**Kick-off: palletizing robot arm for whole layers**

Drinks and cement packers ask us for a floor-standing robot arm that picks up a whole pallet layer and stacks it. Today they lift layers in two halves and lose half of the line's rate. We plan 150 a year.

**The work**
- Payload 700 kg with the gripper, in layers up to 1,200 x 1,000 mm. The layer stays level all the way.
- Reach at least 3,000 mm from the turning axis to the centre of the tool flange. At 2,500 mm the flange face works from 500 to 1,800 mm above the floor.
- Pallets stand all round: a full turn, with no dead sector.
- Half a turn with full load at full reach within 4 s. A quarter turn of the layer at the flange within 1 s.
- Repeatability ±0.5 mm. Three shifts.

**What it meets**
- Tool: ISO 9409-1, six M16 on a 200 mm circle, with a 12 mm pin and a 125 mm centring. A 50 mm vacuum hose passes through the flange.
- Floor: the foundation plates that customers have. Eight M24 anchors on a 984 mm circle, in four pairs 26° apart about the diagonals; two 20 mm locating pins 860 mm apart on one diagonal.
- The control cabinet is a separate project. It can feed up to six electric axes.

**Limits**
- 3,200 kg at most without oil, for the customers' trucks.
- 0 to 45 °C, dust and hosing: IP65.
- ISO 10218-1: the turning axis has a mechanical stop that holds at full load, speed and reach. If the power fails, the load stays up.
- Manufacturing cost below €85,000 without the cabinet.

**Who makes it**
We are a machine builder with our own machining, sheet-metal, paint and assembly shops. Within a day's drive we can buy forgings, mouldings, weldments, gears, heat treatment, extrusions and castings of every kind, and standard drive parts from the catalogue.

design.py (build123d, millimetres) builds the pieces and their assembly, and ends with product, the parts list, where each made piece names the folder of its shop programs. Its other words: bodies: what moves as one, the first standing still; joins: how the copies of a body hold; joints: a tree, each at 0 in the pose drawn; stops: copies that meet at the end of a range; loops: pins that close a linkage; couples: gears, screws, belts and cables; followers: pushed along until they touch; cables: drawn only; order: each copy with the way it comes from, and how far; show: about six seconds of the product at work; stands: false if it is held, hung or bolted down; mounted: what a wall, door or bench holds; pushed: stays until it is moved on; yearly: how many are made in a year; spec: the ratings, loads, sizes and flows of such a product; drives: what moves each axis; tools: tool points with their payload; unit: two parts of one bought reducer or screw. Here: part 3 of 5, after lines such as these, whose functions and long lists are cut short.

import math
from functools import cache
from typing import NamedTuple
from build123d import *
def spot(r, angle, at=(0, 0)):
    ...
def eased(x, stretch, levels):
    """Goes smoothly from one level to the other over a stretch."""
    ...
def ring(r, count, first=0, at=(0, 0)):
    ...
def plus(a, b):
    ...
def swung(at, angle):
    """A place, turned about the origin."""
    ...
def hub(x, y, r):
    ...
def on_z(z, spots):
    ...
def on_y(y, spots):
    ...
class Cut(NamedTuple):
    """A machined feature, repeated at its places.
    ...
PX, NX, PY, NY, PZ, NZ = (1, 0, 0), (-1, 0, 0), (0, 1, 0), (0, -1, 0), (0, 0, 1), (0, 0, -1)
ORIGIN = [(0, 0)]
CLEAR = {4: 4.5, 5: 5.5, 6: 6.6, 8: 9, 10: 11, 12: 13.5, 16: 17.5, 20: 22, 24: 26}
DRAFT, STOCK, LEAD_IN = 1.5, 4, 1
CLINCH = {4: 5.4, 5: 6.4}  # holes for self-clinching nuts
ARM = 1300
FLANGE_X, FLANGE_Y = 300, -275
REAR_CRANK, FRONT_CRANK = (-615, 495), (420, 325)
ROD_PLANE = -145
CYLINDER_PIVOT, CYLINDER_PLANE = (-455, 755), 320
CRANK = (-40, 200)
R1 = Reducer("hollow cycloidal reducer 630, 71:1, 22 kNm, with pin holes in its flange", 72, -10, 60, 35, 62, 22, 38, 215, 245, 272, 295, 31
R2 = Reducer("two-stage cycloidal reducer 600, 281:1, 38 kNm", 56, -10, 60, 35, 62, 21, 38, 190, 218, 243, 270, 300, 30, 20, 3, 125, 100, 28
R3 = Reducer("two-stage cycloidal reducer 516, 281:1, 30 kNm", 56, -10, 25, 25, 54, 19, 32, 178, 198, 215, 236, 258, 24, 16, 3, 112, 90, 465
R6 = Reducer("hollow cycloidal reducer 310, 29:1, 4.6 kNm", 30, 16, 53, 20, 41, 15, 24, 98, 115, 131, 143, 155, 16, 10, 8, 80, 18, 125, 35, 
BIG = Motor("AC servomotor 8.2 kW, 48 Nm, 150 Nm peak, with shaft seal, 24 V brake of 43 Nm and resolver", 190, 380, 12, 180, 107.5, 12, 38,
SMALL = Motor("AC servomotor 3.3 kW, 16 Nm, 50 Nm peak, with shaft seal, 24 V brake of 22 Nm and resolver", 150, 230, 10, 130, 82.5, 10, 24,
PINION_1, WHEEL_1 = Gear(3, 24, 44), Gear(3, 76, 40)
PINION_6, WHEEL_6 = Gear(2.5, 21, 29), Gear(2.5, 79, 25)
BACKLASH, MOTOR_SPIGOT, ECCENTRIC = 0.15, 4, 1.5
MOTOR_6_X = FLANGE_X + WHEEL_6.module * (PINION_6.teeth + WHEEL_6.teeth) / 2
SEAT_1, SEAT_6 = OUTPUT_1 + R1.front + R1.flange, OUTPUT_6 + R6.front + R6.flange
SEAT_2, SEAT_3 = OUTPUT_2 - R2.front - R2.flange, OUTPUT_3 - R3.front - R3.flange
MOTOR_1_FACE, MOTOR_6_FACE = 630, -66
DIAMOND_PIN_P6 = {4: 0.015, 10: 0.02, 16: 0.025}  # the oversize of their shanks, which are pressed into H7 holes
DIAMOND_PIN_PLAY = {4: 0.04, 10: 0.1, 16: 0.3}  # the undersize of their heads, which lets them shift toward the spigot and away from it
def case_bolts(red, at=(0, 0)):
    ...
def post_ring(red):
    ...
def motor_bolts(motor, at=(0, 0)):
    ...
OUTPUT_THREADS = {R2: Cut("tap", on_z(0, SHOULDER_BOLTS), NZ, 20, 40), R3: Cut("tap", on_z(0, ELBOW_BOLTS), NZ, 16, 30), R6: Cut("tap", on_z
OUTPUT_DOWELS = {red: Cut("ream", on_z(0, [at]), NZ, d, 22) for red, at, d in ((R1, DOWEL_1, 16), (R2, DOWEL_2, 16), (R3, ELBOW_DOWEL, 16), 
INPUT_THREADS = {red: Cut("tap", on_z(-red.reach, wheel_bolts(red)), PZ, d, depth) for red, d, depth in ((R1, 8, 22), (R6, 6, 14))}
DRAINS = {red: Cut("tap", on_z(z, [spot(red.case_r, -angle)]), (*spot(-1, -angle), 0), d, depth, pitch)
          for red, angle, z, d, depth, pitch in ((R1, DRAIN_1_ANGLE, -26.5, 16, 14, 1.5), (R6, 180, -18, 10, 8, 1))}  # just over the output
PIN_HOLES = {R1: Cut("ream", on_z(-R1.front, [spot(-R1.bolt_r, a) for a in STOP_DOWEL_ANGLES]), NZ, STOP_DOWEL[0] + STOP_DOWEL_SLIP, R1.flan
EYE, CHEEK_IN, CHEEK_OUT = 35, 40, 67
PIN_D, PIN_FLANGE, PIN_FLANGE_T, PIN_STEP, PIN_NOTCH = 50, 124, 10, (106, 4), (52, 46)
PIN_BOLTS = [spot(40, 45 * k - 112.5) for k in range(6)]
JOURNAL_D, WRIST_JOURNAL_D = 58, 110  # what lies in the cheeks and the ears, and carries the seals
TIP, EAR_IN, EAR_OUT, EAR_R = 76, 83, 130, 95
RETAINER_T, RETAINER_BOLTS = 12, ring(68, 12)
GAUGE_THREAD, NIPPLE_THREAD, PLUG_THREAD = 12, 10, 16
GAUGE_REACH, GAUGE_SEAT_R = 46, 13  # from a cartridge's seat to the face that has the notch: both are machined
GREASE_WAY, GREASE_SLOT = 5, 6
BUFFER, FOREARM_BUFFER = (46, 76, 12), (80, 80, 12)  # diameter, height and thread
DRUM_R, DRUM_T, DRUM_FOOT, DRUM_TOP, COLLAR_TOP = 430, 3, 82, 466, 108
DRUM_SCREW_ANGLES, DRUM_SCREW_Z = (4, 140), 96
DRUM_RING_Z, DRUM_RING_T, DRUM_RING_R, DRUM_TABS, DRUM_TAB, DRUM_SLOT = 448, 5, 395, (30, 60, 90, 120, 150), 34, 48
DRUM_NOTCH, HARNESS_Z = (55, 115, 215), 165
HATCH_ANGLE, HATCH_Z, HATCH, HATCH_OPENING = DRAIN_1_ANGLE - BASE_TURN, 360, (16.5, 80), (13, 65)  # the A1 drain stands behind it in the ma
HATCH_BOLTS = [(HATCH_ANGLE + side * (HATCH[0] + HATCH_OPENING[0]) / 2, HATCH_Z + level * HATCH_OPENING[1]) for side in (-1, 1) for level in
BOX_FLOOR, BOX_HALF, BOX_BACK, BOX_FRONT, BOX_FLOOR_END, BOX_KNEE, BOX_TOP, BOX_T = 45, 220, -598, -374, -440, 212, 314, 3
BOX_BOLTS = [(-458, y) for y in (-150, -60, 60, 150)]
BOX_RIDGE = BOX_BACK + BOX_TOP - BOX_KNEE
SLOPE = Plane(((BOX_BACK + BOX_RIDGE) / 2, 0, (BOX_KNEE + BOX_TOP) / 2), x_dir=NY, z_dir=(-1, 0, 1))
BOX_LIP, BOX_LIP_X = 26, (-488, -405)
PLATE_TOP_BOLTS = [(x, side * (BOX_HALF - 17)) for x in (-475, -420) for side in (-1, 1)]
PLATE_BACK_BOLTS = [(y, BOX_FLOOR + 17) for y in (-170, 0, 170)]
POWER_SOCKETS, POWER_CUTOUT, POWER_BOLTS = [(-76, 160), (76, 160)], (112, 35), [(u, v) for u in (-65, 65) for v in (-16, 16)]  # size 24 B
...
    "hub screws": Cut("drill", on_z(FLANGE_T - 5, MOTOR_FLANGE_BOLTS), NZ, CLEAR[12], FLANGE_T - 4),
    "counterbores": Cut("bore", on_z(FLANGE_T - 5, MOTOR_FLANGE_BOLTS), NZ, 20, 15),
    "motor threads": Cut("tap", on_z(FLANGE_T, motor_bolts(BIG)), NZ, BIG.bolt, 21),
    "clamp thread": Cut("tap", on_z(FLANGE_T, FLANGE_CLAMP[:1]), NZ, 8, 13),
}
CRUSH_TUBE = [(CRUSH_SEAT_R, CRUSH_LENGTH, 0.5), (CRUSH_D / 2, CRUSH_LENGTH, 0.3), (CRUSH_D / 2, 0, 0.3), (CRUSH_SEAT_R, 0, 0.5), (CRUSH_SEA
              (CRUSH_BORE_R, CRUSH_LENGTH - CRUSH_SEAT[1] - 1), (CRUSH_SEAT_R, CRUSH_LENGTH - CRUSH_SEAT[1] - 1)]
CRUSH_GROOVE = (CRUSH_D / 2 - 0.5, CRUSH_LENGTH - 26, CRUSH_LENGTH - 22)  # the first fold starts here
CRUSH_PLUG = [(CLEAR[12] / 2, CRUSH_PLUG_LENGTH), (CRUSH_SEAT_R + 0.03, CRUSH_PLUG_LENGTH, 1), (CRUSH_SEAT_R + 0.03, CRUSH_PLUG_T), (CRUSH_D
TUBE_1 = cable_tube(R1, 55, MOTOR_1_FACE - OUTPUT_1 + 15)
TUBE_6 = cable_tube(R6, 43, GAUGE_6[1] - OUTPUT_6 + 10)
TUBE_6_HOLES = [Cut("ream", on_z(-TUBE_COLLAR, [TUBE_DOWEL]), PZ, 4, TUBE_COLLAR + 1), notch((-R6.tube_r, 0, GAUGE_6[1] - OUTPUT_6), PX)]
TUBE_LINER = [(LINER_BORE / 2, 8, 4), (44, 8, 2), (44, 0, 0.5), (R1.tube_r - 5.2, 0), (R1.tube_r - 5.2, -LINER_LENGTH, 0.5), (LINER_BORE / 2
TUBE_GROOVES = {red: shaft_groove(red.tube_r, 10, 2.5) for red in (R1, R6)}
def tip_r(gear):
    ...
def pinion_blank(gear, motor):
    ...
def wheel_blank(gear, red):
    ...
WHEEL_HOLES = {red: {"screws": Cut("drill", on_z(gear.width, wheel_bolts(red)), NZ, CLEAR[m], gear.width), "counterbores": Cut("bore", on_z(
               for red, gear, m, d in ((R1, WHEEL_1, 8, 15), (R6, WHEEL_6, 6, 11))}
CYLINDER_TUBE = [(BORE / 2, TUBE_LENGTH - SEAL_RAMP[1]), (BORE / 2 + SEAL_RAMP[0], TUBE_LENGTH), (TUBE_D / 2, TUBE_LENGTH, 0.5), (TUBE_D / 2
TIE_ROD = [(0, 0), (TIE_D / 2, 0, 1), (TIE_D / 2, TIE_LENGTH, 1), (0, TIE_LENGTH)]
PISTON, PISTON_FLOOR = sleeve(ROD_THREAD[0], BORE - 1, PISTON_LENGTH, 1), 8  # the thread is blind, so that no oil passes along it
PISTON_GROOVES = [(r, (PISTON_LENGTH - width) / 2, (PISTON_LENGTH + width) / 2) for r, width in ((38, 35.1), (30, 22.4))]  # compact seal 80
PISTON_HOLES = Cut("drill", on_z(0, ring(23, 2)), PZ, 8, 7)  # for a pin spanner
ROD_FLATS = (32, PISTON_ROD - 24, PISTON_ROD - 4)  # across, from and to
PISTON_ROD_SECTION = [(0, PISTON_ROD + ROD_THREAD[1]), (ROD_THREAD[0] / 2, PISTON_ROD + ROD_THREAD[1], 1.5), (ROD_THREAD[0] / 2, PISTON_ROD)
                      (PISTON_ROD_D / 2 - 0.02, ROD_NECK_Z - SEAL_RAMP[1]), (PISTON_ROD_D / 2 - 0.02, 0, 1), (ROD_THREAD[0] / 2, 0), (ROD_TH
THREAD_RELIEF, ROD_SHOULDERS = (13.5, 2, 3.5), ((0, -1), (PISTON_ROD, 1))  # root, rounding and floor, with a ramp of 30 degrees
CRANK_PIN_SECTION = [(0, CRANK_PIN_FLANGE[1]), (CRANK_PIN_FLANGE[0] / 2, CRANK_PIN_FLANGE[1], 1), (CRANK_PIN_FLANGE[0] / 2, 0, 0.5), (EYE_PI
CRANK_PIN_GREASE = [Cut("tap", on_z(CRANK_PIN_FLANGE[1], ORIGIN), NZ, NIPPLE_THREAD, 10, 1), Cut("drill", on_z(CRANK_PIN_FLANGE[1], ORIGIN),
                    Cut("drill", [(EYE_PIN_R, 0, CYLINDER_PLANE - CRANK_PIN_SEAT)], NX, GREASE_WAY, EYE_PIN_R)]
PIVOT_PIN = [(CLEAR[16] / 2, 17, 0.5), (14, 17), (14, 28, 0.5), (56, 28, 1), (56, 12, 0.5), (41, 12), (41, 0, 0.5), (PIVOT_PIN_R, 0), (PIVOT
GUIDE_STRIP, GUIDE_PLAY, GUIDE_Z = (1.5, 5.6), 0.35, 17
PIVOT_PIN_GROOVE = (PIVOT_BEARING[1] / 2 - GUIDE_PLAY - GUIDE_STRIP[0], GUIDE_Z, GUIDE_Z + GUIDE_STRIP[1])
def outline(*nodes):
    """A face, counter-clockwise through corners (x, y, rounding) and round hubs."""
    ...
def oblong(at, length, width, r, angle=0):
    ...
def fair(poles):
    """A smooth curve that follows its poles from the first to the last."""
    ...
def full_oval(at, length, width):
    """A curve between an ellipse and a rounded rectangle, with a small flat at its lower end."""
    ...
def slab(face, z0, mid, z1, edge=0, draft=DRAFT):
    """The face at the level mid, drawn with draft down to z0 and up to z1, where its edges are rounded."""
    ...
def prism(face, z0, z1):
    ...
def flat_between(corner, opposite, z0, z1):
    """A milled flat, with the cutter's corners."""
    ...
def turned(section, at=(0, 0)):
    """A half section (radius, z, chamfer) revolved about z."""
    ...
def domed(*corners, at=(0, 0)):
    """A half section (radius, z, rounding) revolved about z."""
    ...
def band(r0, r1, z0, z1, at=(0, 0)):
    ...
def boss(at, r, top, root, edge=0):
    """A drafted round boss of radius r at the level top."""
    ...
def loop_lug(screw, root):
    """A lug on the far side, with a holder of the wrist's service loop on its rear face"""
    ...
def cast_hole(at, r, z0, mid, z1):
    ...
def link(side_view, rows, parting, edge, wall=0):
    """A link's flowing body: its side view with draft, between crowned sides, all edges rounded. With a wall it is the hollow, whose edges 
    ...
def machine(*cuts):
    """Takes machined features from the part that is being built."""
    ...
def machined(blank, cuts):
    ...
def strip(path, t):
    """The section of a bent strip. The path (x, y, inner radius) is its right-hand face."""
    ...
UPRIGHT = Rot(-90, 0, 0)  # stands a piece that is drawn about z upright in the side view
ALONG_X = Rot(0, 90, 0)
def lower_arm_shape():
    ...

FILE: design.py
@cache
def lower_arm_cores():
    """The hollow between the hubs, and the shoulder's recess with the slot for the piston rod."""
    with BuildPart() as hollow:
        side_view = outline((105, -226, 16), (712, -128, 2400), (1170, -181, 22), (1030, 0, 215), (1170, 183, 22), (786, 138, 2300), (105, 246, 18), (250, 105, 200), (250, -105, 200))
        add(link(side_view, ARM_ROWS, 290, 6, ARM_WALL))
        add([turned([(0, 330), (ARM_HOLE_D / 2 + 1.5, 330), (ARM_HOLE_D / 2 - 2, 470), (0, 470)], at) for at in ARM_HOLES])
        add([turned([(0, 270), (ARM_HOLE_D / 2 + 1.5, 270), (ARM_HOLE_D / 2 - 2, 150), (0, 150)], at) for at in ARM_BACK_HOLES])
    near, far, floor = CYLINDER_PLANE + FORK + 3, CYLINDER_PLANE - FORK - 3, HUB_FLOOR + 2
    sector = outline(*HUB_STEP_EDGE, (-96, 190, 30), (-115, 232, 20), (-300, 336, 14), (-345, 110, 200))
    with BuildPart() as step:
        add(slab(sector, HUB_STEP - 14, far, far, draft=8))
        add(band(0, 209, 180, HUB_STEP + 2), mode=Mode.SUBTRACT)
    with BuildPart() as recess:
        add(domed((0, floor + 7, 0), (50, floor + 7, 200), (96, floor, 60), (188, floor, 8), (223, 418, 12), (230, 425, 0), (229, 490, 0), (0, 490, 0)))
        add([step.part, prism(outline(*HUB_STEP_EDGE[:2], (28, 108, 40), (150, 335, 10), (-300, 345, 14), (-345, 110, 200)), far, near)])
        add([slab(near_lug(), near, near, 434, 10), slab(outline(hub(*CRANK, FAR_LUG_R), hub(*FAR_LUG_TIP)), HUB_STEP - 20, far + 1, far + 1, draft=-2),
             *[boss(CRANK, 44, CYLINDER_PLANE + side * (FORK - 3), CYLINDER_PLANE + side * (FORK + 10)) for side in (-1, 1)]], mode=Mode.SUBTRACT)
        add(band(0, CRANK_CORE / 2, CRANK_FLOOR - 2, 470, CRANK))
    return hollow.part, recess.part


def near_lug():
    x, y = CRANK
    return outline((-225, 125, 0), (x - 88, y - 4, 20), hub(x, y, NEAR_LUG_R), (x + 84, y + 24, 20), (135, 205, 0), (135, 330, 0), (-225, 330, 0))


def make_lower_arm():
    with BuildPart() as part:
        add(lower_arm_shape())
        add(lower_arm_cores(), mode=Mode.SUBTRACT)
        machine(*ARM_CUTS.values())
    return part.part


# ---- Forearm
@cache
def forearm_shape():
    with BuildPart() as part:
        add(link(outline(hub(0, 0, ROOT_R + 2), (590, -48, 1300), hub(ARM, 0, 78), (870, 83, 2500), (110, 284, 400)), FOREARM_ROWS, 0, 10))
        add(boss((0, 0), 261, SEAT_3 + STOCK, 150))
        add(boss((0, 0), 102, HUB_END - STOCK, -50))  # carries the coupler and the motor
        add([boss((ARM, 0), 84, side * (TIP + STOCK), 0) for side in (-1, 1)])
        add(cast_hole((ARM, 0), 61, -90, 0, 90), mode=Mode.SUBTRACT)
        add([boss(at, 16, FOREARM_BACK - 2 - STOCK, -60) for at in FOREARM_OIL])
        add(loop_lug(FOREARM_LOOP_LUG, -62))
        add(slab(oblong(spot(NOTCH_3_R - 10, NOTCH_3_ANGLE), 30 + STOCK, 36, 5, NOTCH_3_ANGLE), 0, 0, GAUGE_3_Z + GAUGE_SEAT_R - 1, draft=1.4))  # has the notch of A3
        for side, angle in STOP_LUGS.items():  # they carry the buffers
            slope = -STOP_LUG_Z * math.tan(math.radians(DRAFT))
            lug = oblong(swung((STOP_R[side], -side * (FOREARM_BUFFER[1] + STOP_LUG_T / 2)), angle), STOP_WIDTH + 2 * slope, STOP_LUG_T + 2 * slope, 8, angle)
            add(slab(lug, STOP_LUG_END, 0, 0))
        add([boss(at, 13, top, top - 22, 3) for at, top in FOREARM_BOSSES])
        add(slab(outline(*[hub(*at, 19) for at, _ in FOREARM_BOSSES[-2:]]), 165, 165, FOREARM_BOSSES[-1][1] - 2))
        for at, angle, top in FOREARM_LUGS:
            lug = Pos(*at) * Rot(0, 0, angle) * outline((-15, -48, 6), (22, -36, 14), (28, -20, 6), (56, -18, 6), (56, 18, 6), (28, 20, 6), (22, 36, 14), (-15, 48, 6))
            add(slab(lug, top - 60, top - 60, top, 3, 1))
    return part.part


def window(at, a, b):
    with BuildPart() as part:
        for z, draft in ((-130, -3), (0, 2), (200, -3)):
            with BuildSketch(Plane.XY.offset(z)):
                with Locations(at):
                    Ellipse(a + draft, b + draft)
        loft(ruled=True)
    return part.part


@cache
def forearm_cores():
    """The hollow with its two windows, and the gear room of A3."""
    with BuildPart() as hollow:
        side_view = outline((205, -186, 18), (590, -33, 1200), (1205, -56, 20), (1205, 62, 20), (870, 68, 2400), (175, 252, 18), (305, 20, 330))
        add(link(side_view, FOREARM_ROWS, 0, 5, FOREARM_WALL))
        add([window(*size) for size in WINDOWS])
    r = R3.case_r - STOCK
    gears = turned([(0, -240), (44, -240), (46, -45, 6), (246, -45, 12), (246, 120, 7), (r + 6, 132, 3), (r + 6, 150), (r, 156), (r, SEAT_3 + STOCK), (r - 2, 240), (0, 240)])
    return hollow.part, gears


def make_forearm():
    with BuildPart() as part:
        add(forearm_shape())
        add(forearm_cores(), mode=Mode.SUBTRACT)
        machine(*FOREARM_CUTS.values())
    return part.part


# ---- Wrist bowl
def bowl(wall=0):
    """The bowl's skin, which grows out of the reducer's round; with a wall, the room inside, which is open to the rear."""
    sections = []
    for y, half, widest, front, rear, (corner, across) in BOWL_ROWS:
        nose, open_by = front - 1.2 * wall - widest, 3 * wall
        side = lambda x: (x, half + 1 - wall - (half + 1 - across) * ((widest - x) / (widest - corner)) ** 2)
        flank = [side(widest + share * (corner - open_by - widest)) for share in (0.2, 0.58, 0.9, 1)]
        flank = [*[(widest + u * nose, v * (half - wall)) for u, v in ((1.011, 0.28), (0.75, 0.76), (0.25, 1.012))], *flank,
                 (rear + 0.4 * (corner - rear) - open_by, 0.72 * flank[-1][1]), (rear + 0.4 - open_by, 0.2 * flank[-1][1]), (rear - open_by, 0)]
        sections.append(Wire([fair([(x, y, z) for x, z in [*[(x, -z) for x, z in flank[::-1]], *flank]])]))
    return Solid.make_loft(sections)


def bowl_rim(count=18):
    path, (near, horn, end), sections = Edge.make_spline([Vector(at) for at in BOWL_RIM]), BOWL_RIM_WIDTHS, []
    for t in (k / count for k in range(count + 1)):
        way, width = path % t, eased(t, (0.25, 0.7), (near, horn)) if t < 0.75 else eased(t, (0.75, 1.05), (horn, end))
        sections.append(Plane(path @ t, x_dir=way.cross(Vector(PY)).cross(way), z_dir=way) * full_oval((0, 0), BOWL_RIM_HIGH, width))
    return Solid.make_loft(sections)


def bowl_horn():
    """It stands on the rim, and its foot follows the rim round to the front."""
    with BuildPart() as part:
        add(slab(outline(*BOWL_HORN), ROD_PLANE - BOWL_HORN_HALF, ROD_PLANE, ROD_PLANE + BOWL_HORN_HALF, 6))
        add(UPRIGHT * prism(outline((590, 100, 0), (590, 200, 0), (440, 200, 0), (440, 176, 0), (500, 170, 90)), 150, 420), mode=Mode.SUBTRACT)
    return part.part


def above_rim():
    """All that lies over the middle of the rim, which climbs from the near side to the horn."""
    near = ALONG_X * prism(outline((-260, 8, 0), (-150, 18, 80), (106, 204, 0), (106, 520, 0), (-260, 520, 0)), -100, 800)
    return near + prism(outline((-60, 10, 0), (40, 56, 0), (265, 182, 0), (370, 222, 0), (465, 230, 0), (560, 208, 0), (800, 208, 0), (800, 520, 0), (-60, 520, 0)), -260, -60)


@cache
def wrist_shape():
    deck = MOTOR_6_FACE + STOCK
    with BuildPart() as inside:  # the floor, the housing of the gears and the seat of the gauge
        add(prism(outline((-50, -40, 0), (60, -84, 0), (160, -124, 20), (212, -124, 8), (222, deck, 6), (378, deck, 6), (388, -138, 8), (700, -138, 0), (700, -260, 0), (-50, -260, 0)), -200, 200))
        add([UPRIGHT * boss((FLANGE_X, 0), 148, deck, -150), UPRIGHT * prism(oblong((MOTOR_6_X, 0), 158, 158, 20), -150, deck), prism(oblong(plus(GAUGE_6, (12.5, -8)), 29 + STOCK, 40, 3), -15, 15)])
    with BuildPart() as part:
        add([bowl(), *[slab(outline(*[hub(*p, 20) for p in spots]), top - 40, top - 40, top, 3) if len(spots) > 1 else boss(spots[0], 13, top, top - 30, 3) for spots, top in BOWL_PADS]])
        add([bowl(BOWL_WALL) - inside.part, above_rim(), slab(oblong((FLANGE_X, SEAT_6 - 26), 600, 40, 0), -170, 0, 170, draft=-1.2),
             slab(outline(hub(305, 112, 12), (421, 83, 27), (473, 167, 22), (400, 167, 100)), -220, -220, -100),
             UPRIGHT * prism(outline((-120, -EAR_IN, 0), (118, -EAR_IN, 50), (118, EAR_IN, 50), (-120, EAR_IN, 0)), -260, 200)], mode=Mode.SUBTRACT)
        add([bowl_rim(), bowl_horn(),
             *[domed((0, side * EAR_IN, 0), (EAR_R + 1, side * EAR_IN, 0), (EAR_R, side * (EAR_OUT - 1), 6), (86, side * (EAR_OUT - 1), 0), (86, side * (EAR_OUT + STOCK), 0), (0, side * (EAR_OUT + STOCK), 0))
               for side in (-1, 1)],
             loop_lug(BOWL_LOOP_LUG, -170), boss(CABLE_HOLE, 40, CABLE_HOLE_Z, -162)])
        add([boss(FRONT_CRANK, 52, ROD_PLANE + side * (EYE + STOCK), ROD_PLANE) for side in (-1, 1)])
        add([cast_hole(CABLE_HOLE, CABLE_HOLE_D / 2 - 5, -220, -120, -100), cast_hole((0, 0), WRIST_JOURNAL_D / 2 - 7, -150, 0, 150),
             cast_hole(FRONT_CRANK, 31.5, ROD_PLANE - 45, ROD_PLANE, ROD_PLANE + 45)], mode=Mode.SUBTRACT)
    return part.part


@cache
def wrist_gear_room():
    r, deck = R6.case_r - STOCK, MOTOR_6_FACE + STOCK
    with BuildPart() as part:
        add(turned([(0, -230), (r - 1, -228), (r, -153), (r + 5, -149), (r + 5, DECK_6, 12), (0, DECK_6)], (FLANGE_X, 0)))
        add(turned([(0, -147), (16, -147), (20, -137), (50, -137), (SMALL.spigot / 2 - STOCK, -124), (SMALL.spigot / 2 - STOCK, deck), (0, deck)], (MOTOR_6_X, 0)))
        add(band(0, 39, -110, deck, (FLANGE_X, 0)))
    return UPRIGHT * part.part


def make_wrist_bowl():
    with BuildPart() as part:
        add(wrist_shape())
        add([wrist_gear_room(), UPRIGHT * flat_between(*WRIST_DECK, MOTOR_6_FACE, MOTOR_6_FACE + STOCK + 1)], mode=Mode.SUBTRACT)
        machine(*WRIST_CUTS.values())
    return part.part


# ---- The counterbalance's castings and blocks
@cache
def rear_head_casting():
    with BuildPart() as part:
        add(slab(outline(hub(0, 0, REAR_EYE_R + 1), (62, -HEAD_HALF - 1, 30), (REAR_HEAD_X + 6, -HEAD_HALF - 1, 6), (REAR_HEAD_X + 6, HEAD_HALF + 1, 6), (62, HEAD_HALF + 1, 30)), -HEAD_HALF + 1, 0, HEAD_HALF - 1, 4, 1.1))
        add(slab(oblong((-25, 60), 54, 2 * (STRAP_FOOT + STOCK - 60), 5), -27, 0, 27))
        add(boss((0, 0), 62, HEAD_HALF + STOCK, 40))
        add(slab(outline((94, -44, 3), (116, -44, 3), (116, 44, 3), (80, 44, 3), (80, -14, 5), (94, -24, 5)), HEAD_HALF - 5, HEAD_HALF - 5, HEAD_HALF + 1, draft=3))  # a raised field on the near flank
        add(cast_hole((0, 0), HEAD_CORE / 2, -70, 0, 70), mode=Mode.SUBTRACT)
    return part.part


def make_rear_head():
    return machined(rear_head_casting(), REAR_HEAD_CUTS)


@cache
def rod_eye_casting():
    with BuildPart() as part:
        add([boss((0, 0), EYE_R - 1, side * (EYE_HALF - 2), 0, 8) for side in (-1, 1)])
        add(ALONG_X * domed((0, -EYE_NECK - 6, 0), (31, -EYE_NECK - 4, 0), (33, -60, 0), (0, -60, 0)))
        add(boss((0, 0), 62, EYE_HALF + STOCK, 20))
        add(cast_hole((0, 0), EYE_CORE / 2, -60, 0, 60), mode=Mode.SUBTRACT)
    return part.part


def make_rod_eye():
    return machined(rod_eye_casting(), ROD_EYE_CUTS)


def make_front_head():
    with BuildPart() as part:
        with Locations((FRONT_HEAD[0], 0, 0)):
            Box(HEAD_NOSE - FRONT_HEAD[0], 2 * HEAD_HALF, 2 * HEAD_HALF, align=(Align.MIN, Align.CENTER, Align.CENTER))
        machine(*FRONT_HEAD_CUTS.values())
    return part.part


def make_valve_block():
    with BuildPart() as part:
        with Locations((BLOCK[0], HEAD_HALF, 0)):
            Box(BLOCK[1] - BLOCK[0], BLOCK_TOP - HEAD_HALF, 2 * BLOCK[2], align=(Align.MIN, Align.MIN, Align.CENTER))
        machine(*BLOCK_CUTS.values())
    return part.part


# ---- Turned pieces
def drilled(section, *cuts):
    return machined(turned(section), dict(enumerate(cuts)))


def through(spots, top, size):
    return Cut("drill", on_z(top, spots), NZ, CLEAR[size], top + 1)


def grooved(section, *grooves):
    with BuildPart() as part:
        add(turned(section))
        add([band(r, 200, z0, z1) for r, z0, z1 in grooves], mode=Mode.SUBTRACT)
    return part.part


def grease_slot(start, end, way):
    """A milled slot between two places on its floor, open toward the way."""
    with BuildPart() as part:
        with BuildSketch(Plane((Vector(start) + Vector(end)) / 2, x_dir=PZ, z_dir=way)):
            SlotCenterToCenter(math.dist(start, end), GREASE_SLOT)
        extrude(amount=GREASE_SLOT)
    return part.part


ROD_PIN_HOLES, CRANK_PIN_HOLES = through(PIN_BOLTS, PIN_FLANGE_T, 10), through(CRANK_PIN_BOLTS, CRANK_PIN_FLANGE[1], 8)
RETAINER_HOLES, CLAMP_RING_HOLES = through(RETAINER_BOLTS, RETAINER_T, 10), through(CLAMP_RING_BOLTS, CLAMP_RING_T, 8)


@cache
def make_rod_pin():
    with BuildPart() as part:
        add(drilled(ROD_PIN, ROD_PIN_HOLES, ROD_PIN_THREAD))
        with BuildSketch():
            with Locations((-PIN_NOTCH[1], 0)):
                RectangleRounded(40, PIN_NOTCH[0], 6, align=(Align.MAX, Align.CENTER))
        extrude(amount=PIN_FLANGE_T, mode=Mode.SUBTRACT)
        add(grease_slot(*ROD_PIN_SLOT, PY), mode=Mode.SUBTRACT)
    return part.part


@cache
def make_rod_sleeve():
    return machined(grooved(ROD_SLEEVE, ROD_SLEEVE_GROOVE), dict(enumerate(ROD_SLEEVE_HOLES)))


def make_wrist_pin():
    with BuildPart() as part:
        add(grooved(WRIST_PIN, *WRIST_PIN_GROOVES))
        machine(*WRIST_PIN_HOLES)
        add(grease_slot(*WRIST_PIN_SLOT, NY), mode=Mode.SUBTRACT)
    return part.part


@cache
def make_wrist_sleeve():
    return machined(grooved(WRIST_SLEEVE, WRIST_SLEEVE_GROOVE), {"grease hole": WRIST_SLEEVE_HOLE})


def make_wrist_spacer():
    return drilled(WRIST_SPACER, WRIST_SPACER_HOLE)


def make_wrist_retainer():
    return drilled(RETAINER, RETAINER_HOLES, RETAINER_DOWEL)


def make_clamp_ring():
    return drilled(CLAMP_RING, CLAMP_RING_HOLES)


def make_motor_flange():
    return machined(grooved(MOTOR_FLANGE, FLANGE_GROOVE), MOTOR_FLANGE_HOLES)


def make_elbow_cap():
    return machined(grooved(ELBOW_CAP, CAP_GROOVE), {"vent": CAP_VENT})


def make_tool_flange():
    return drilled(TOOL_FLANGE, *TOOL_HOLES.values())


def make_base_cable_tube():
    return grooved(TUBE_1, TUBE_GROOVES[R1])


def make_wrist_cable_tube():
    return machined(grooved(TUBE_6, TUBE_GROOVES[R6]), dict(enumerate(TUBE_6_HOLES)))


@cache
def make_crush_tube():
    return grooved(CRUSH_TUBE, CRUSH_GROOVE)


@cache
def make_crush_plug():
    return turned(CRUSH_PLUG)


def make_tube_liner():
    return turned(TUBE_LINER)


def make_cylinder_tube():
    return turned(CYLINDER_TUBE)


def make_piston():
    with BuildPart() as part:
        add(grooved(PISTON, *PISTON_GROOVES))
        add(band(0, ROD_THREAD[0], 0, PISTON_FLOOR))
        machine(PISTON_HOLES)
    return part.part


def make_piston_rod():
    (root, rounding, floor), (across, start, end), rise = THREAD_RELIEF, ROD_FLATS, 2.5
    with BuildPart() as part:
        add(turned(PISTON_ROD_SECTION))
        for z, way in ROD_SHOULDERS:
            add(domed((root, z, rounding), (root + rise, z, 0), (root + rise, z + way * (floor + rise * math.sqrt(3)), 0), (root, z + way * floor, rounding)), mode=Mode.SUBTRACT)
        with Locations(*[(0, side * (across + 10) / 2, (start + end) / 2) for side in (-1, 1)]):
            Box(PISTON_ROD_D, 10, end - start, mode=Mode.SUBTRACT)
    return part.part


@cache
def make_tie_rod():
    return turned(TIE_ROD)

def make_crank_pin():
    return drilled(CRANK_PIN_SECTION, CRANK_PIN_HOLES, *CRANK_PIN_GREASE)


def make_pivot_pin():
    return grooved(PIVOT_PIN, PIVOT_PIN_GROOVE)


def make_pivot_spacer():
    return turned(PIVOT_SPACER)


@cache
def make_cylinder_spacer():
    return turned(CYLINDER_SPACER)


# ---- Gears
def teeth(gear):
    """The outline of a 20 degree involute wheel, with a tooth on +x."""
    pitch_r = gear.module * gear.teeth / 2
    base_r, root_r = pitch_r * math.cos(math.radians(20)), pitch_r - 1.25 * gear.module
    involute = lambda r: math.sqrt(max(r * r / base_r ** 2 - 1, 0)) - math.acos(min(base_r / r, 1))
    half = lambda r: math.degrees((math.pi * gear.module - BACKLASH) / 4 / pitch_r + involute(pitch_r) - involute(r))
    start = max(base_r, root_r)
    radii = [start + (tip_r(gear) - start) * k / 4 for k in range(5)]
    edges = []
    for k in range(gear.teeth):
        a, step = 360 * k / gear.teeth, 360 / gear.teeth
        for side in (-1, 1):
            edges.append(Edge.make_spline([Vector(spot(r, a + side * half(r))) for r in radii]))
            if root_r < start:
                edges.append(Edge.make_line(spot(root_r, a + side * half(start)), spot(start, a + side * half(start))))
        edges.append(Edge.make_three_point_arc(*[spot(radii[-1], a + side * half(radii[-1])) for side in (-1, 0, 1)]))
        edges.append(Edge.make_three_point_arc(spot(root_r, a + half(start)), spot(root_r, a + step / 2), spot(root_r, a + step - half(start))))
    return Face(Wire(edges))


def keyway(motor, z0, z1):
    """DIN 6885"""
    return prism(oblong(((motor.shaft / 2 + 3.3) / 2, 0), motor.shaft / 2 + 3.3, motor.key, 0), z0, z1)


def toothed(gear, blank):
    with BuildPart() as part:
        add(turned(blank))
        add(band(tip_r(gear) - 2.6 * gear.module, 200, 0, gear.width), mode=Mode.SUBTRACT)
        with BuildSketch():
            add(teeth(gear))
            Circle(tip_r(gear) - 2.6 * gear.module, mode=Mode.SUBTRACT)
        extrude(amount=gear.width)
    return part.part


def pinion(gear, motor):
    with BuildPart() as part:
        add(toothed(gear, pinion_blank(gear, motor)))
        add(keyway(motor, 0, motor.shaft_length), mode=Mode.SUBTRACT)
    return part.part


def make_base_pinion():
    return pinion(PINION_1, BIG)


def make_wrist_pinion():
    return pinion(PINION_6, SMALL)


def make_base_centre_gear():
    return machined(toothed(WHEEL_1, wheel_blank(WHEEL_1, R1)), WHEEL_HOLES[R1])


def make_wrist_centre_gear():
    return machined(toothed(WHEEL_6, wheel_blank(WHEEL_6, R6)), WHEEL_HOLES[R6])


# ---- Sheet metal
DRUM_GAP = 0.1


def drum_wall(r, t, start, end, low, high):
    """Rolled sheet with the inner radius r, between two angles and two levels."""
    with BuildPart() as part:
        with BuildSketch(Plane.XZ.rotated((0, 0, start))):
            with Locations((r, low)):
                Rectangle(t, high - low, align=Align.MIN)
        revolve(axis=Axis.Z, revolution_arc=end - start)
    return part.part


def at_the_hatch(r, t, half, high):
    return drum_wall(r, t, HATCH_ANGLE - half, HATCH_ANGLE + half, HATCH_Z - high, HATCH_Z + high)


def hatch_holes(r, d):
    return [Cut("drill", on_z(z, [spot(r, a)]), (*spot(-1, a), 0), d, DRUM_T + 2) for a, z in HATCH_BOLTS]


HATCH_NUTS, HATCH_HOLE = hatch_holes(DRUM_R, CLINCH[5]), 6


def drum_half(side):
    """Half of the drum, on the side +y or -y of the base."""
    half, low, high = DRUM_NOTCH
    with BuildPart() as part:
        add(drum_wall(DRUM_R - DRUM_T, DRUM_T, DRUM_GAP, 180 - DRUM_GAP, DRUM_FOOT, DRUM_TOP))
        radial = lambda a, z: Plane((*spot(DRUM_R + 5, a), z), x_dir=(*spot(1, a + 90), 0), z_dir=(*spot(1, a), 0))
        with BuildSketch(*[radial(a, DRUM_RING_Z + DRUM_RING_T / 2) for a in DRUM_TABS]):
            Rectangle(DRUM_SLOT, DRUM_RING_T + 0.4)
        extrude(amount=-20, mode=Mode.SUBTRACT)
        with BuildSketch(*[radial(a, DRUM_SCREW_Z) for a in DRUM_SCREW_ANGLES]):
            Circle(CLEAR[6] / 2 + 0.2)
        extrude(amount=-20, mode=Mode.SUBTRACT)
        with BuildSketch(radial(180, (low + high) / 2)):  # the harness passes here
            Rectangle(2 * half, high - low)
        extrude(amount=-20, mode=Mode.SUBTRACT)
        if side < 0:
            mirror(about=Plane.XZ, mode=Mode.REPLACE)
        else:
            add(at_the_hatch(DRUM_R - 2 * DRUM_T, 3 * DRUM_T, *HATCH_OPENING), mode=Mode.SUBTRACT)
            machine(*HATCH_NUTS)
    return part.part


def make_drum_hatch():
    with BuildPart() as part:
        add(at_the_hatch(DRUM_R, DRUM_T, *HATCH))
        machine(*hatch_holes(DRUM_R + DRUM_T, HATCH_HOLE))
    return part.part


def make_left_drum_half():
    return drum_half(1)


def make_right_drum_half():
    return drum_half(-1)


def drum_ring_face():
    with BuildSketch() as sketch:
        Circle(DRUM_R - DRUM_T)
        for a in DRUM_TABS:
            with Locations(spot(DRUM_R - 5.4, a)):
                Rectangle(10, DRUM_TAB, rotation=a)
        Circle(DRUM_RING_R, mode=Mode.SUBTRACT)
        with Locations((0, 3)):
            Rectangle(1000, 500, align=(Align.CENTER, Align.MAX), mode=Mode.SUBTRACT)
    return sketch.sketch.face()


@cache
def make_drum_ring():
    return prism(drum_ring_face(), 0, DRUM_RING_T)


BOX_IN = BOX_BACK + BOX_T
BOX_SIDE = [(BOX_IN, BOX_FLOOR), (BOX_FLOOR_END, BOX_FLOOR), (BOX_FLOOR_END, BOX_FLOOR + 24), (BOX_FRONT, DRUM_FOOT + 8), (BOX_FRONT, BOX_TOP - 4 * BOX_T), (BOX_LIP_X[1], BOX_TOP - 4 * BOX_T),
            (BOX_LIP_X[1], BOX_TOP - BOX_T), (BOX_LIP_X[0], BOX_TOP - BOX_T), (BOX_LIP_X[0], BOX_TOP - 4 * BOX_T), (BOX_RIDGE - 7, BOX_TOP - 4 * BOX_T), (BOX_IN, BOX_KNEE - 2)]
BOX_BACK_LIP, BOX_RELIEF = 28, (BOX_HALF - 10, 9)
BOX_SECTION = [(side * y, z, r) for side in (-1, 1) for y, z, r in [(BOX_HALF, BOX_FLOOR, 3), (BOX_HALF, BOX_TOP - BOX_T, 3), (BOX_HALF - BOX_LIP, BOX_TOP - BOX_T, 0)][::side]]
BOX_BACK_SECTION = [(BOX_IN, BOX_FLOOR + BOX_BACK_LIP, 0), (BOX_IN, BOX_FLOOR, 3), (BOX_IN + 20, BOX_FLOOR, 0)]
PLATE_SECTION = [(BOX_FRONT, BOX_TOP, 0), (BOX_RIDGE, BOX_TOP, 3), (BOX_BACK, BOX_KNEE, 3), (BOX_BACK, BOX_FLOOR + 4, 0)]
BOX_NUTS = [Cut("drill", on_z(BOX_TOP - BOX_T, PLATE_TOP_BOLTS), NZ, CLINCH[5], 5), Cut("drill", [(BOX_IN, *p) for p in PLATE_BACK_BOLTS], PX, CLINCH[5], 5)]


def make_connector_box():
    with BuildPart() as part:
        add(Plane.YZ * prism(strip(BOX_SECTION, BOX_T), BOX_BACK, BOX_FRONT))
        add(Plane.XZ * prism(outline(*[(*p, 0) for p in BOX_SIDE]), -300, 300), mode=Mode.INTERSECT)
        add(prism(oblong((BOX_IN, 0), 2 * BOX_RELIEF[1], 3 * BOX_HALF, 0), 0, BOX_FLOOR + BOX_RELIEF[1]), mode=Mode.SUBTRACT)
        add(Plane.XZ * prism(strip(BOX_BACK_SECTION, BOX_T), -BOX_RELIEF[0], BOX_RELIEF[0]))
        machine(Cut("drill", on_z(BOX_FLOOR + BOX_T, BOX_BOLTS), NZ, CLEAR[8], 5), *BOX_NUTS)
    return part.part


def on_slope(spots, z=0):
    return [tuple(SLOPE.from_local_coords((x, y, z))) for x, y in spots]


SLOPE_IN = tuple(-SLOPE.z_dir)
BOARD_POSTS = [(BOARD_X + x, y) for x, y in BOARD_HOLES]
POWER_HOLES = [plus(at, p) for at in POWER_SOCKETS for p in POWER_BOLTS]
PLATE_NUTS = {"board": Cut("drill", on_slope(BOARD_POSTS), SLOPE_IN, CLINCH[4], 5), "hood": Cut("drill", on_slope(HOOD_POSTS), SLOPE_IN, CLINCH[5], 5),
              "sockets": Cut("drill", [(BOX_BACK, *p) for p in POWER_HOLES], PX, CLINCH[4], 5)}


def make_connector_plate():
    with BuildPart() as part:
        add(Plane.XZ * prism(strip(PLATE_SECTION, BOX_T), -BOX_HALF, BOX_HALF))
        add(band(0, DRUM_R + 2, 0, 400), mode=Mode.SUBTRACT)
        add([Plane.YZ * prism(oblong(at, *POWER_CUTOUT, 3), BOX_BACK - 1, BOX_IN + 1) for at in POWER_SOCKETS], mode=Mode.SUBTRACT)
        machine(Cut("drill", on_z(BOX_TOP, PLATE_TOP_BOLTS), NZ, 6, 5), Cut("drill", [(BOX_BACK, *p) for p in PLATE_BACK_BOLTS], PX, 6, 5),
                Cut("drill", [(BOX_BACK, *DATA_SOCKET)], PX, DATA_D + 0.4, 5), Cut("drill", [(BOX_BACK, *EARTH_STUD)], PX, CLEAR[8], 5),
                Cut("drill", [(BOX_BACK, *GAUGE_SOCKET)], PX, GAUGE_SOCKET_D + 0.4, 5), Cut("drill", on_slope([GROMMET]), SLOPE_IN, GROMMET_D, 5), *PLATE_NUTS.values())
    return part.part


def tray(size):
    return [(size / 2, 0, 0), (size / 2, HOOD[2], HOOD_T), (-size / 2, HOOD[2], HOOD_T), (-size / 2, 0, 0)]


def make_converter_hood():
    (length, width, high), corner = HOOD, HOOD_CORNER
    with BuildPart() as part:
        add(Plane.YZ * prism(strip(tray(width), HOOD_T), corner - length / 2, length / 2 - corner))
        add(Plane.XZ * prism(strip(tray(length), HOOD_T), corner - width / 2, width / 2 - corner))
        for side in (-1, 1):
            add(prism(oblong((side * (length - HOOD_T) / 2, 0), HOOD_T, width, 0), 0, high - 3 * HOOD_T))
        machine(Cut("drill", on_z(high, HOOD_POSTS), NZ, CLEAR[5], 4))
    return part.part


STRAP_NOTCH = 32


def make_guard_strap():
    with BuildPart() as part:
        add(prism(strip(STRAP_PATH, STRAP_T), -STRAP_WIDTH / 2, STRAP_WIDTH / 2))
        add(Plane.YZ * prism(outline(hub(ACCUMULATOR_Y, 0, STRAP_NOTCH / 2), hub(ACCUMULATOR_Y, -40, STRAP_NOTCH / 2)), -5, 10), mode=Mode.SUBTRACT)
        machine(Cut("drill", on_y(STRAP_FOOT + STRAP_T, STRAP_FOOT_BOLTS), NY, CLEAR[8], 6), Cut("drill", [(BLOCK[1] + STRAP_T, *p) for p in STRAP_END_BOLTS], NX, CLEAR[8], 6))
    return part.part


def bracket_face():
    return outline(hub(*BRACKET_BOLTS[0], 14), (-620, 148, 8), (-552, 178, 8), (-578, 234, 8), hub(*BRACKET_BOLTS[1], 14))


def make_harness_bracket():
    with BuildPart() as part:
        extrude(bracket_face(), BRACKET_T)
        machine(*BRACKET_HOLES)
    return part.part


def make_cable_bracket():
    with BuildPart() as part:
        add(Plane.YZ * prism(strip(GRIP_PATH, GRIP_T), -GRIP_WIDTH / 2, GRIP_WIDTH / 2))
        machine(through(GRIP_BOLTS, GRIP_T, 8), Cut("drill", on_z(GRIP_TOP, ORIGIN), NZ, GRIP_D, GRIP_T + 1))
    return part.part


def make_converter_board():
    with BuildPart() as part:
        with BuildSketch():
            Rectangle(*BOARD[:2])
            with Locations(*BOARD_HOLES):
                Circle(4.3 / 2, mode=Mode.SUBTRACT)
        extrude(amount=BOARD[2])
    return part.part


# ---- Bought reducers. Discs and cranks ride with the carrier and their orbit is left out
def levels(red):
    """Where the output plate ends, the discs end and the carrier ends."""
    discs = -red.plate - 2 * red.disc - 6
    return -red.plate, discs, discs - red.cover


def pin_size(red):
    """The radius of the ring of pins, and of one pin."""
    r = red.race_r - (red.race_r - red.carrier_r) / 5
    return r, round(r / red.pins * 1.3)


def balls(red):
    """The main bearings: the radius of the track, half of its height, and the two levels."""
    gap = red.race_r - red.carrier_r
    plate, discs, _ = levels(red)
    return red.carrier_r + 0.3 * gap, 0.42 * gap, (plate + 0.55 * gap, discs - 0.55 * gap)


def roller_track(r, half):
    """The room that a row of slanted rollers sweeps."""
    return turned([(r - half, 0), (r, -half), (r + half, 0), (r, half)])


def crank_spots(red):
    return [] if red.tube_r else ring(5 * input_r(red) + input_r(red), 3)


def input_r(red):
    """The pitch radius of the input gear, a fifth of that of the cranks' gears."""
    return round(red.carrier_r / 10.3)


def o_ring_r(red):
    return red.case_r + 3.25


INPUT_SCREWS, PILOT_BEARINGS = {R2: 90, R3: 300}, {R3: (25, 47, 12)}  # the long input shaft of A3 runs in a 6005 in the carrier
REDUCER_PLAY = 0.01  # off the radius of an h7 spigot; those of the motors are j6. In their H7 bores a motor stands within 0.05 of its place


def make_reducer_case(red):
    plate, discs, back = levels(red)
    seat, (pins_r, pin_r), groove, spigot = -red.front - red.flange, pin_size(red), o_ring_r(red), red.case_r - REDUCER_PLAY
    mouth = [(red.race_r + 3, red.nose), (red.race_r + 3, 0), (red.race_r, 0)] if red.nose > 0 else [(red.race_r, red.nose)]
    lip = [(red.case_r, 0, 1), (red.case_r - 6, 0), (red.case_r - 6, red.nose, 2)] if red.nose > 0 else [(red.case_r, red.nose, 2)]
    with BuildPart() as part:
        add(turned([*mouth, (red.race_r, plate), (pins_r, plate), (pins_r, discs), (red.race_r, discs), (red.race_r, back), (red.case_r - 4, back, 1), (red.case_r - 4, seat - 20), (spigot, seat - 20, 1),
                    (spigot, seat), (groove - 1.7, seat), (groove - 1.7, seat + 1.9), (groove + 1.7, seat + 1.9), (groove + 1.7, seat), (red.flange_r, seat, 1), (red.flange_r, -red.front, 1.5),
                    (red.case_r, -red.front), *lip]))
        with BuildSketch(Plane.XY.offset(discs)):
            with PolarLocations(pins_r, red.pins):
                Circle(pin_r)
        extrude(amount=plate - discs)
        machine(Cut("drill", on_z(-red.front, case_bolts(red)), NZ, CLEAR[red.bolt], red.flange + 1))
        if red in DRAINS:
            machine(DRAINS[red], Cut("drill", DRAINS[red].places, DRAINS[red].into, 5, red.case_r - red.race_r + 1))
        if red in PIN_HOLES:
            machine(PIN_HOLES[red])
    return part.part


def make_reducer_carrier(red):
    plate, discs, back = levels(red)
    track, ball, rows = balls(red)
    collar, spigot = red.input_r + 6.05, red.carrier_r - REDUCER_PLAY
    bore = [(collar, plate), (collar, plate + 20), (red.tube_r, plate + 20), (red.tube_r, 0)] if red.tube_r else [(END_COVER[0] / 2, plate), (END_COVER[0] / 2, 0, 0.5)]
    with BuildPart() as part:
        add(turned([(spigot, 0, 1), (spigot, -7), (red.carrier_r, -7), (red.carrier_r, plate), *bore]))
        add(band(red.input_r + 0.05 if red.tube_r else input_r(red) + 1, red.carrier_r, back, discs))
        with BuildSketch(Plane.XY.offset(discs)):
            with Locations(*post_ring(red)):
                Circle(red.post_d / 2)
        extrude(amount=plate - discs)
        add([Pos(0, 0, z) * roller_track(track, ball + 0.05) for z in rows], mode=Mode.SUBTRACT)
        machine(OUTPUT_DOWELS[red], OUTPUT_THREADS.get(red) or Cut("drill", on_z(0, post_ring(red)), NZ, CLEAR[20], 1 - back))
        for at in crank_spots(red):
            add([band(0, 18, plate - 1, plate + 12, at), band(0, 18, back - 1, discs + 1, at)], mode=Mode.SUBTRACT)
        if red in PILOT_BEARINGS:
            machine(Cut("bore", on_z(back, ORIGIN), PZ, PILOT_BEARINGS[red][1], PILOT_BEARINGS[red][2] + 1))
    return part.part


@cache
def make_reducer_disc(red):
    (pins_r, pin_r), lobes = pin_size(red), red.pins - 1
    r = pins_r - pin_r - 2 * ECCENTRIC - 0.3
    with BuildPart() as part:
        with BuildSketch():
            with BuildLine():
                for k in range(0, 4 * lobes, 2):
                    ThreePointArc(*[spot(r + ECCENTRIC * math.sin(j * math.pi / 2), 90 * j / lobes) for j in (k, k + 1, k + 2)])
            make_face()
            Circle(red.input_r + ECCENTRIC + 0.1 if red.tube_r else input_r(red) + 6, mode=Mode.SUBTRACT)
            with Locations(*post_ring(red)):
                Circle(red.post_d / 2 + ECCENTRIC + 0.05, mode=Mode.SUBTRACT)
            for p in crank_spots(red):
                with Locations(p):
                    Circle(27, mode=Mode.SUBTRACT)
        extrude(amount=red.disc)
    return part.part


def disc_levels(red):
    return [-red.plate - 2 - red.disc, -red.plate - 4 - 2 * red.disc]


@cache
def make_reducer_crank(red):
    plate, _, back = levels(red)
    with BuildPart() as part:
        add(band(0, 18, back - 3, plate + 11))
        add([band(0, 27, z, z + red.disc, (side * ECCENTRIC, 0)) for z, side in zip(disc_levels(red), (1, -1))])
        add(band(0, 5 * input_r(red) - 0.1, back - 19, back - 2))
    return part.part


@cache
def make_reducer_bearing(red):
    track, ball, _ = balls(red)
    half = 0.55 * (red.race_r - red.carrier_r)
    with BuildPart() as part:
        add(band(track + 2, red.race_r, -half, half))
        add(roller_track(track, ball))
    return part.part


def make_reducer_input(red):
    plate, _, back = levels(red)
    with BuildPart() as part:
        if red.tube_r:
            bore, r = red.tube_r + 3, red.input_r
            add(turned([(bore, -red.reach, 1), (r, -red.reach, 1), (r, plate - 1.9), (r + 6, plate - 1.9), (r + 6, plate + 19.9, 1), (bore, plate + 19.9)]))
            machine(INPUT_THREADS[red])
        else:
            start, end, bore = MOTOR_SPIGOT + 2 - red.reach, BIG.shaft_length - red.reach, CLEAR[BIG.end_screw] / 2
            tip = end + INPUT_SCREWS[red] - 24
            journal = [(input_r(red), back - 1, 1), *[(PILOT_BEARINGS[red][0] / 2 - 0.01, *z) for z in ((back - 1,), (tip, 2))]] if red in PILOT_BEARINGS else [(input_r(red), tip, 1)]
            add(turned([(BIG.shaft / 2, start, 1), (30, start, 1), (30, back - 22, 3), (input_r(red), back - 22), *journal, (bore, tip), (bore, end), (BIG.shaft / 2, end)]))
            add(keyway(BIG, start, end), mode=Mode.SUBTRACT)
    return part.part


@cache
def make_end_cover():
    d, high = END_COVER
    return turned([(0, 0), (d / 2, 0, 0.5), (d / 2, -high, 0.5), (d / 2 - 2, -high), (d / 2 - 2, -2), (0, -2)])


@cache
def make_lip_seal(bore, d, width, lip=2):
    r0, r1 = bore / 2, d / 2
    return turned([(r0, 0), (r1, 0), (r1, width), (r1 - 2, width), (r1 - 2, 2), (r0 + lip, 2), (r0 + lip, width - 2), (r0, width - 2)] if r1 - r0 > 6 else sleeve(bore, d, width))


# ---- Bought motors
def sockets(motor):
    """The mouths of the power and the resolver socket, the way that they face, and their threads."""
    side, end = motor.square / 2, motor.length
    if motor is not SMALL:
        return [((-32, side + motor.plug / 2 + 8, end - 95), NZ, motor.plug), ((36, side + 22, end - 95), NZ, 17)]
    return [((-12, side + 20, end - 125), NX, motor.plug), ((-12, side + 20, end - 85), NX, 17)]


MOTOR_COVER = 45  # from the seam over the brake to the end


def motor_levels(motor):
    """Front bearing, stator's start and end, rear bearing, brake, resolver."""
    return [round(motor.length * share) for share in (0.03, 0.14, 0.66, 0.7, 0.79, 0.91)]


@cache
def make_motor_housing(motor):
    side, notch, end = motor.square / 2, motor.bolt_r / math.sqrt(2) - motor.bolt - 1, motor.length
    front, first, last, rear, brake, resolver = motor_levels(motor)
    journal, room = motor.shaft / 2 + 2, notch + 12
    with BuildPart() as part:
        add(prism(oblong((0, 0), motor.square, motor.square, 14), 0, motor.flange))
        add(turned([(0, 0), (motor.spigot / 2, 0), (motor.spigot / 2, -MOTOR_SPIGOT, 0.5), (0, -MOTOR_SPIGOT)]))
        seam = end - MOTOR_COVER
        for z0, z1, inset, neck in ((motor.flange, first, 0, 0), (first, last, 3, 0), (last, seam - 2, 0, 0), (seam - 2, seam, 1.5, 1.5), (seam, end - 10, 0, 0), (end - 10, end, 6, 0)):
            with BuildSketch(Plane.XY.offset(z0)):
                RectangleRounded(motor.square - 2 * inset, 2 * (notch - neck), 4)
                RectangleRounded(2 * (notch - neck), motor.square - 2 * inset, 4)
            extrude(amount=z1 - z0)
        heads = [swung((side - 14, y * (notch - 9)), a) for a in (0, 90, 180, 270) for y in (-1, 1)]  # the screws of the end cover
        add([band(0, 4.25, end - 1, end + 4, at) - Pos(*at) * hexagon(4, end + 1, end + 4) for at in heads])
        add([prism(oblong(swung((side, y * notch), a), 14, 18, 4, a), seam, seam + 8) for a in (0, 90, 180, 270) for y in (-1, 1)], mode=Mode.SUBTRACT)
        add(boss((0, 0), 19, end + 28, end - 1, 3))
        for (x, y, z), way, d in sockets(motor):
            add(Plane((x, y, z), z_dir=way) * turned([(0, -55), (d / 2 + 2, -55, 4), (d / 2 + 2, -12), (d / 2, -12), (d / 2, 0, 1), (0, 0)]))
            with Locations(Vector(x, side + 4, z) - Vector(way) * 38):
                Box(d - 2, 26, d - 2)
        add(turned([(0, -5), (journal + 0.3, -5), (journal + 0.3, front), (2 * journal, front), (2 * journal, first - 6), (room, first - 6), (room, rear - 3), (2 * journal, rear - 3), (2 * journal, brake),
                    (room, brake), (room, resolver), (30, resolver), (30, end - 6), (0, end - 6)]), mode=Mode.SUBTRACT)
        machine(Cut("drill", on_z(motor.flange, motor_bolts(motor)), NZ, CLEAR[motor.bolt], motor.flange + 1))
    return part.part


def motor_room(motor):
    return motor.bolt_r / math.sqrt(2) - motor.bolt + 11


@cache
def make_motor_stator(motor):
    _, first, last, *_ = motor_levels(motor)
    r, bore = motor_room(motor), 0.6 * motor_room(motor)
    return turned([(bore, first + 14), (bore + 4, first + 14), (bore + 4, first, 3), (r - 5, first, 3), (r - 5, first + 14), (r, first + 14), (r, last - 14), (r - 5, last - 14), (r - 5, last, 3), (bore + 4, last, 3),
                   (bore + 4, last - 14), (bore, last - 14)])


def end_thread(motor):
    return Cut("tap", [(0, 0, -motor.shaft_length)], PZ, motor.end_screw, 2.5 * motor.end_screw)


@cache
def make_motor_rotor(motor):
    _, first, last, _, _, resolver = motor_levels(motor)
    r, journal, drum = motor.shaft / 2, motor.shaft / 2 + 2, 0.6 * motor_room(motor) - 1
    with BuildPart() as part:
        add(turned([(0, -motor.shaft_length), (r, -motor.shaft_length, 1), (r, -MOTOR_SPIGOT), (journal, -MOTOR_SPIGOT), (journal, first + 14), (drum, first + 14), (drum, last - 14), (journal, last - 14),
                    (journal, resolver - 2), (10, resolver - 2), (10, motor.length - 8), (0, motor.length - 8)]))
        add(prism(oblong((r, 0), 6, motor.key - 0.04, 0), 6 - motor.shaft_length, -12))
        machine(end_thread(motor))
    return part.part


@cache
def make_motor_bearing(motor):
    r = motor.shaft / 2 + 2
    return turned([(r + 0.02, 0), (1.3 * r, 0), (1.3 * r, 2), (1.7 * r, 2), (1.7 * r, 0), (2 * r, 0), (2 * r, 0.9 * r), (1.7 * r, 0.9 * r), (1.7 * r, 0.9 * r - 2), (1.3 * r, 0.9 * r - 2), (1.3 * r, 0.9 * r), (r + 0.02, 0.9 * r)])


@cache
def make_motor_brake(motor):
    *_, brake, resolver = motor_levels(motor)
    r, bore = motor_room(motor), motor.shaft / 2 + 2.3
    return turned([(bore, brake), (r - 2, brake), (r - 2, resolver - 14), (r - 12, resolver - 14), (r - 12, resolver - 10), (r - 2, resolver - 10), (r - 2, resolver - 4), (bore, resolver - 4)])


@cache
def make_motor_resolver(motor):
    return band(10.3, 30, motor_levels(motor)[-1] + 1, motor.length - 8)


def plug_length(thread):
    return 90 if thread > 40 else 58


@cache
def make_plug(thread):
    r, end = thread / 2, plug_length(thread)
    return turned([(0, 0), (r, 0), (r, -10), (r + 3, -10, 1), (r + 3, 14, 1), (r + 1, 14), (r + 1, end - 16), (0.6 * r + 3, end - 10), (0.6 * r + 3, end, 1), (0, end)])


# ---- Other bought pieces
def roller_rows(bearing):
    bore, d, width = bearing
    return bore / 2, (d - bore) / 2, width


@cache
def make_taper_cone(bearing):
    r, high, w = roller_rows(bearing)
    return turned([(r, 0, 0.5), (r + 0.3 * high, 0), (r + 0.3 * high, 2), (r + 0.55 * high, 2), (r + 0.8 * high, w - 3), (r + 0.42 * high, w - 3), (r + 0.42 * high, w), (r, w, 0.5)])


@cache
def make_taper_cup(bearing):
    r, high, w = roller_rows(bearing)
    return turned([(r + 0.55 * high + 0.03, 0), (r + high, 0, 0.5), (r + high, w - 3, 0.5), (r + 0.8 * high + 0.03, w - 3), (r + 0.55 * high + 0.03, 2)])


@cache
def make_inner_ring(bearing):
    r, high, w = roller_rows(bearing)
    return turned([(r, 0, 0.5), (r + 0.36 * high, 0), (r + 0.36 * high, 4), (r + 0.72 * high, 4), (r + 0.72 * high, w - 4), (r + 0.36 * high, w - 4), (r + 0.36 * high, w), (r, w, 0.5)])


@cache
def make_outer_ring(bearing):
    r, high, w = roller_rows(bearing)
    lip, race = r + 0.45 * high, r + 0.72 * high + 0.03
    return turned([(lip, 0), (r + high, 0, 0.5), (r + high, w, 0.5), (lip, w), (lip, w - 3.97), (race, w - 3.97), (race, 3.97), (lip, 3.97)])


def make_spherical_ring(bearing, outer):
    """The rollers and seals are drawn in one with the inner ring"""
    r, high, w = roller_rows(bearing)
    with BuildPart() as part:
        add(turned(sleeve(*bearing)))
        with Locations((0, 0, w / 2)):
            Sphere(r + 0.78 * high + 0.03 * outer, mode=Mode.SUBTRACT if outer else Mode.INTERSECT)
        if not outer:
            add([band(r + 0.25 * high, r + high, z, z + 2) for z in (0, w - 2)], mode=Mode.SUBTRACT)
    return part.part


def make_split_ring(bore, d, t, slit=1.5):  # a scarf is drawn as a straight slit
    with BuildPart() as part:
        add(make_washer(bore, d, t))
        add(prism(oblong((d / 2, 0), 20, slit, 0), 0, t), mode=Mode.SUBTRACT)
    return part.part


def make_retaining_clip(bearing):
    d = bearing[1] + CLIP[0]
    return make_split_ring(d - 7.2, d, CLIP[1] - 0.1, 22)


def make_guide_ring():
    r = PIVOT_PIN_GROOVE[0]
    return make_split_ring(2 * r, 2 * (r + GUIDE_STRIP[0]), GUIDE_STRIP[1] - 0.1, 3)


@cache
def make_o_ring(bore, cord):  # its cord is drawn with eight sides
    return turned([(r, z - cord / 2, edge) for r, z, edge in sleeve(bore, bore + 2 * cord, cord, 0.29 * cord)])


def hexagon(flats, z0, z1):
    return prism(outline(*[(*p, 0) for p in ring(flats / math.sqrt(3), 6)]), z0, z1)


CAP_HEADS = {4: (7, 3), 5: (8.5, 4), 6: (10, 5), 8: (13, 6), 10: (16, 8), 12: (18, 10), 16: (24, 14), 20: (30, 17)}
BUTTON_HEADS = {5: (9.5, 2.75, 3), 6: (10.5, 3.3, 4)}


@cache
def make_screw(kind, d, length):
    with BuildPart() as part:
        add(turned([(0, 0), (d / 2, 0), (d / 2, -length, min(0.6, 0.12 * d)), (0, -length)]))
        if kind == "ISO4762":
            across, key = CAP_HEADS[d]
            add(turned([(0, 0), (across / 2, 0), (across / 2, d, d / 10), (0, d)]))
            add(hexagon(key, 0.45 * d, d), mode=Mode.SUBTRACT)
        elif kind == "ISO7380":
            across, high, key = BUTTON_HEADS[d]
            add(turned([(0, 0), (across / 2, 0), (across / 2, 0.15 * high), (0.45 * across, 0.4 * high), (0.21 * across + 0.4, high), (0, high)]))
            add(hexagon(key, 0.35 * high, high), mode=Mode.SUBTRACT)
        else:
            add(hexagon({8: 13, 24: 36}[d], 0, {8: 5.3, 24: 15}[d]))
    return part.part


@cache
def make_nut(d, flats, high):
    with BuildPart() as part:
        add(hexagon(flats, 0, high))
        add(band(0, d / 2, 0, high), mode=Mode.SUBTRACT)
    return part.part


@cache
def make_washer(bore, d, t):
    return band(bore / 2, d / 2, 0, t)


def make_vent_patch():
    d, t = VENT_PATCH
    return turned([(0, 0), (d / 2, 0), (d / 2, t), (0, t)])


@cache
def make_dowel(d, length):
    return turned([(0, 0), (d / 2, 0, d / 10), (d / 2, length, d / 10), (0, length)])


@cache
def make_diamond_pin(d, length, head):
    """Round where it is pressed in. Its head is relieved to both sides along x, toward the spigot and away from it."""
    shank_r, head_r = (d + DIAMOND_PIN_P6[d]) / 2, (d - DIAMOND_PIN_PLAY[d]) / 2
    with BuildPart() as part:
        add(turned([(0, 0), (shank_r, 0, d / 10), (shank_r, length - head - 1), (head_r, length - head - 1), (head_r, length, d / 10), (0, length)]))
        with BuildSketch(Plane.XY.offset(length - head)):
            Circle(d)
            Polygon((0.4 * d, 0), (0, 0.8 * d), (-0.4 * d, 0), (0, -0.8 * d), align=None, mode=Mode.SUBTRACT)
        extrude(amount=head, mode=Mode.SUBTRACT)
    return part.part


@cache
def make_fitting(thread, depth, flats, hex_high, d=0, high=0):
    """A threaded stub under a hexagon, with a round body on it: plugs, nipples, valves and gauge cartridges."""
    with BuildPart() as part:
        add(turned([(0, 0), (thread / 2, 0), (thread / 2, -depth, 0.6), (0, -depth)]))
        add(hexagon(flats, 0, hex_high))
        if d:
            add(turned([(0, hex_high), (d / 2, hex_high), (d / 2, high, d / 8), (0, high)]))
    return part.part


@cache
def make_thread_plug(d):
    return turned([(0, 2), (d / 2 + 2.5, 2, 1), (d / 2 + 2.5, 0), (d / 2, 0), (d / 2, -7, 0.6), (0, -7)])

@cache
def make_gauge_cartridge():
    """Its sprung feeler is drawn lifted, a millimetre over the face that has the notch."""
    with BuildPart() as part:
        add(make_fitting(GAUGE_THREAD, 10, 17, 6, 16, 22))
        add(turned([(0, -9), (3, -9), (3, 1 - GAUGE_REACH, 2), (0, 1 - GAUGE_REACH)]))
    return part.part


def make_lock_nut():
    bore, d, high = LOCK_NUT
    with BuildPart() as part:
        add(turned([(bore / 2, high), (d / 2, high, 1), (d / 2, 4), (d / 2 - 6, 0), (bore / 2, 0)]))
        with PolarLocations(d / 2, 4):
            Box(8, 10, 2 * high, mode=Mode.SUBTRACT)
    return part.part


def make_tie_rod_clip():
    """A band round the tie rod along z, drawn shut by a screw."""
    with BuildPart() as part:
        add(band(TIE_D / 2, TIE_D / 2 + 1.5, -9, 9))
        add(prism(oblong((0, TIE_D / 2 + 8), 6, 14, 0), -9, 9))
        add(Pos(0, TIE_D / 2 + 9, 0) * ALONG_X * hexagon(10, -7, 7))
    return part.part


def cuff():
    return band(CUFF_D / 2 - 0.1, CUFF_D / 2 + CUFF_WALL, 0, CUFF_LENGTH)
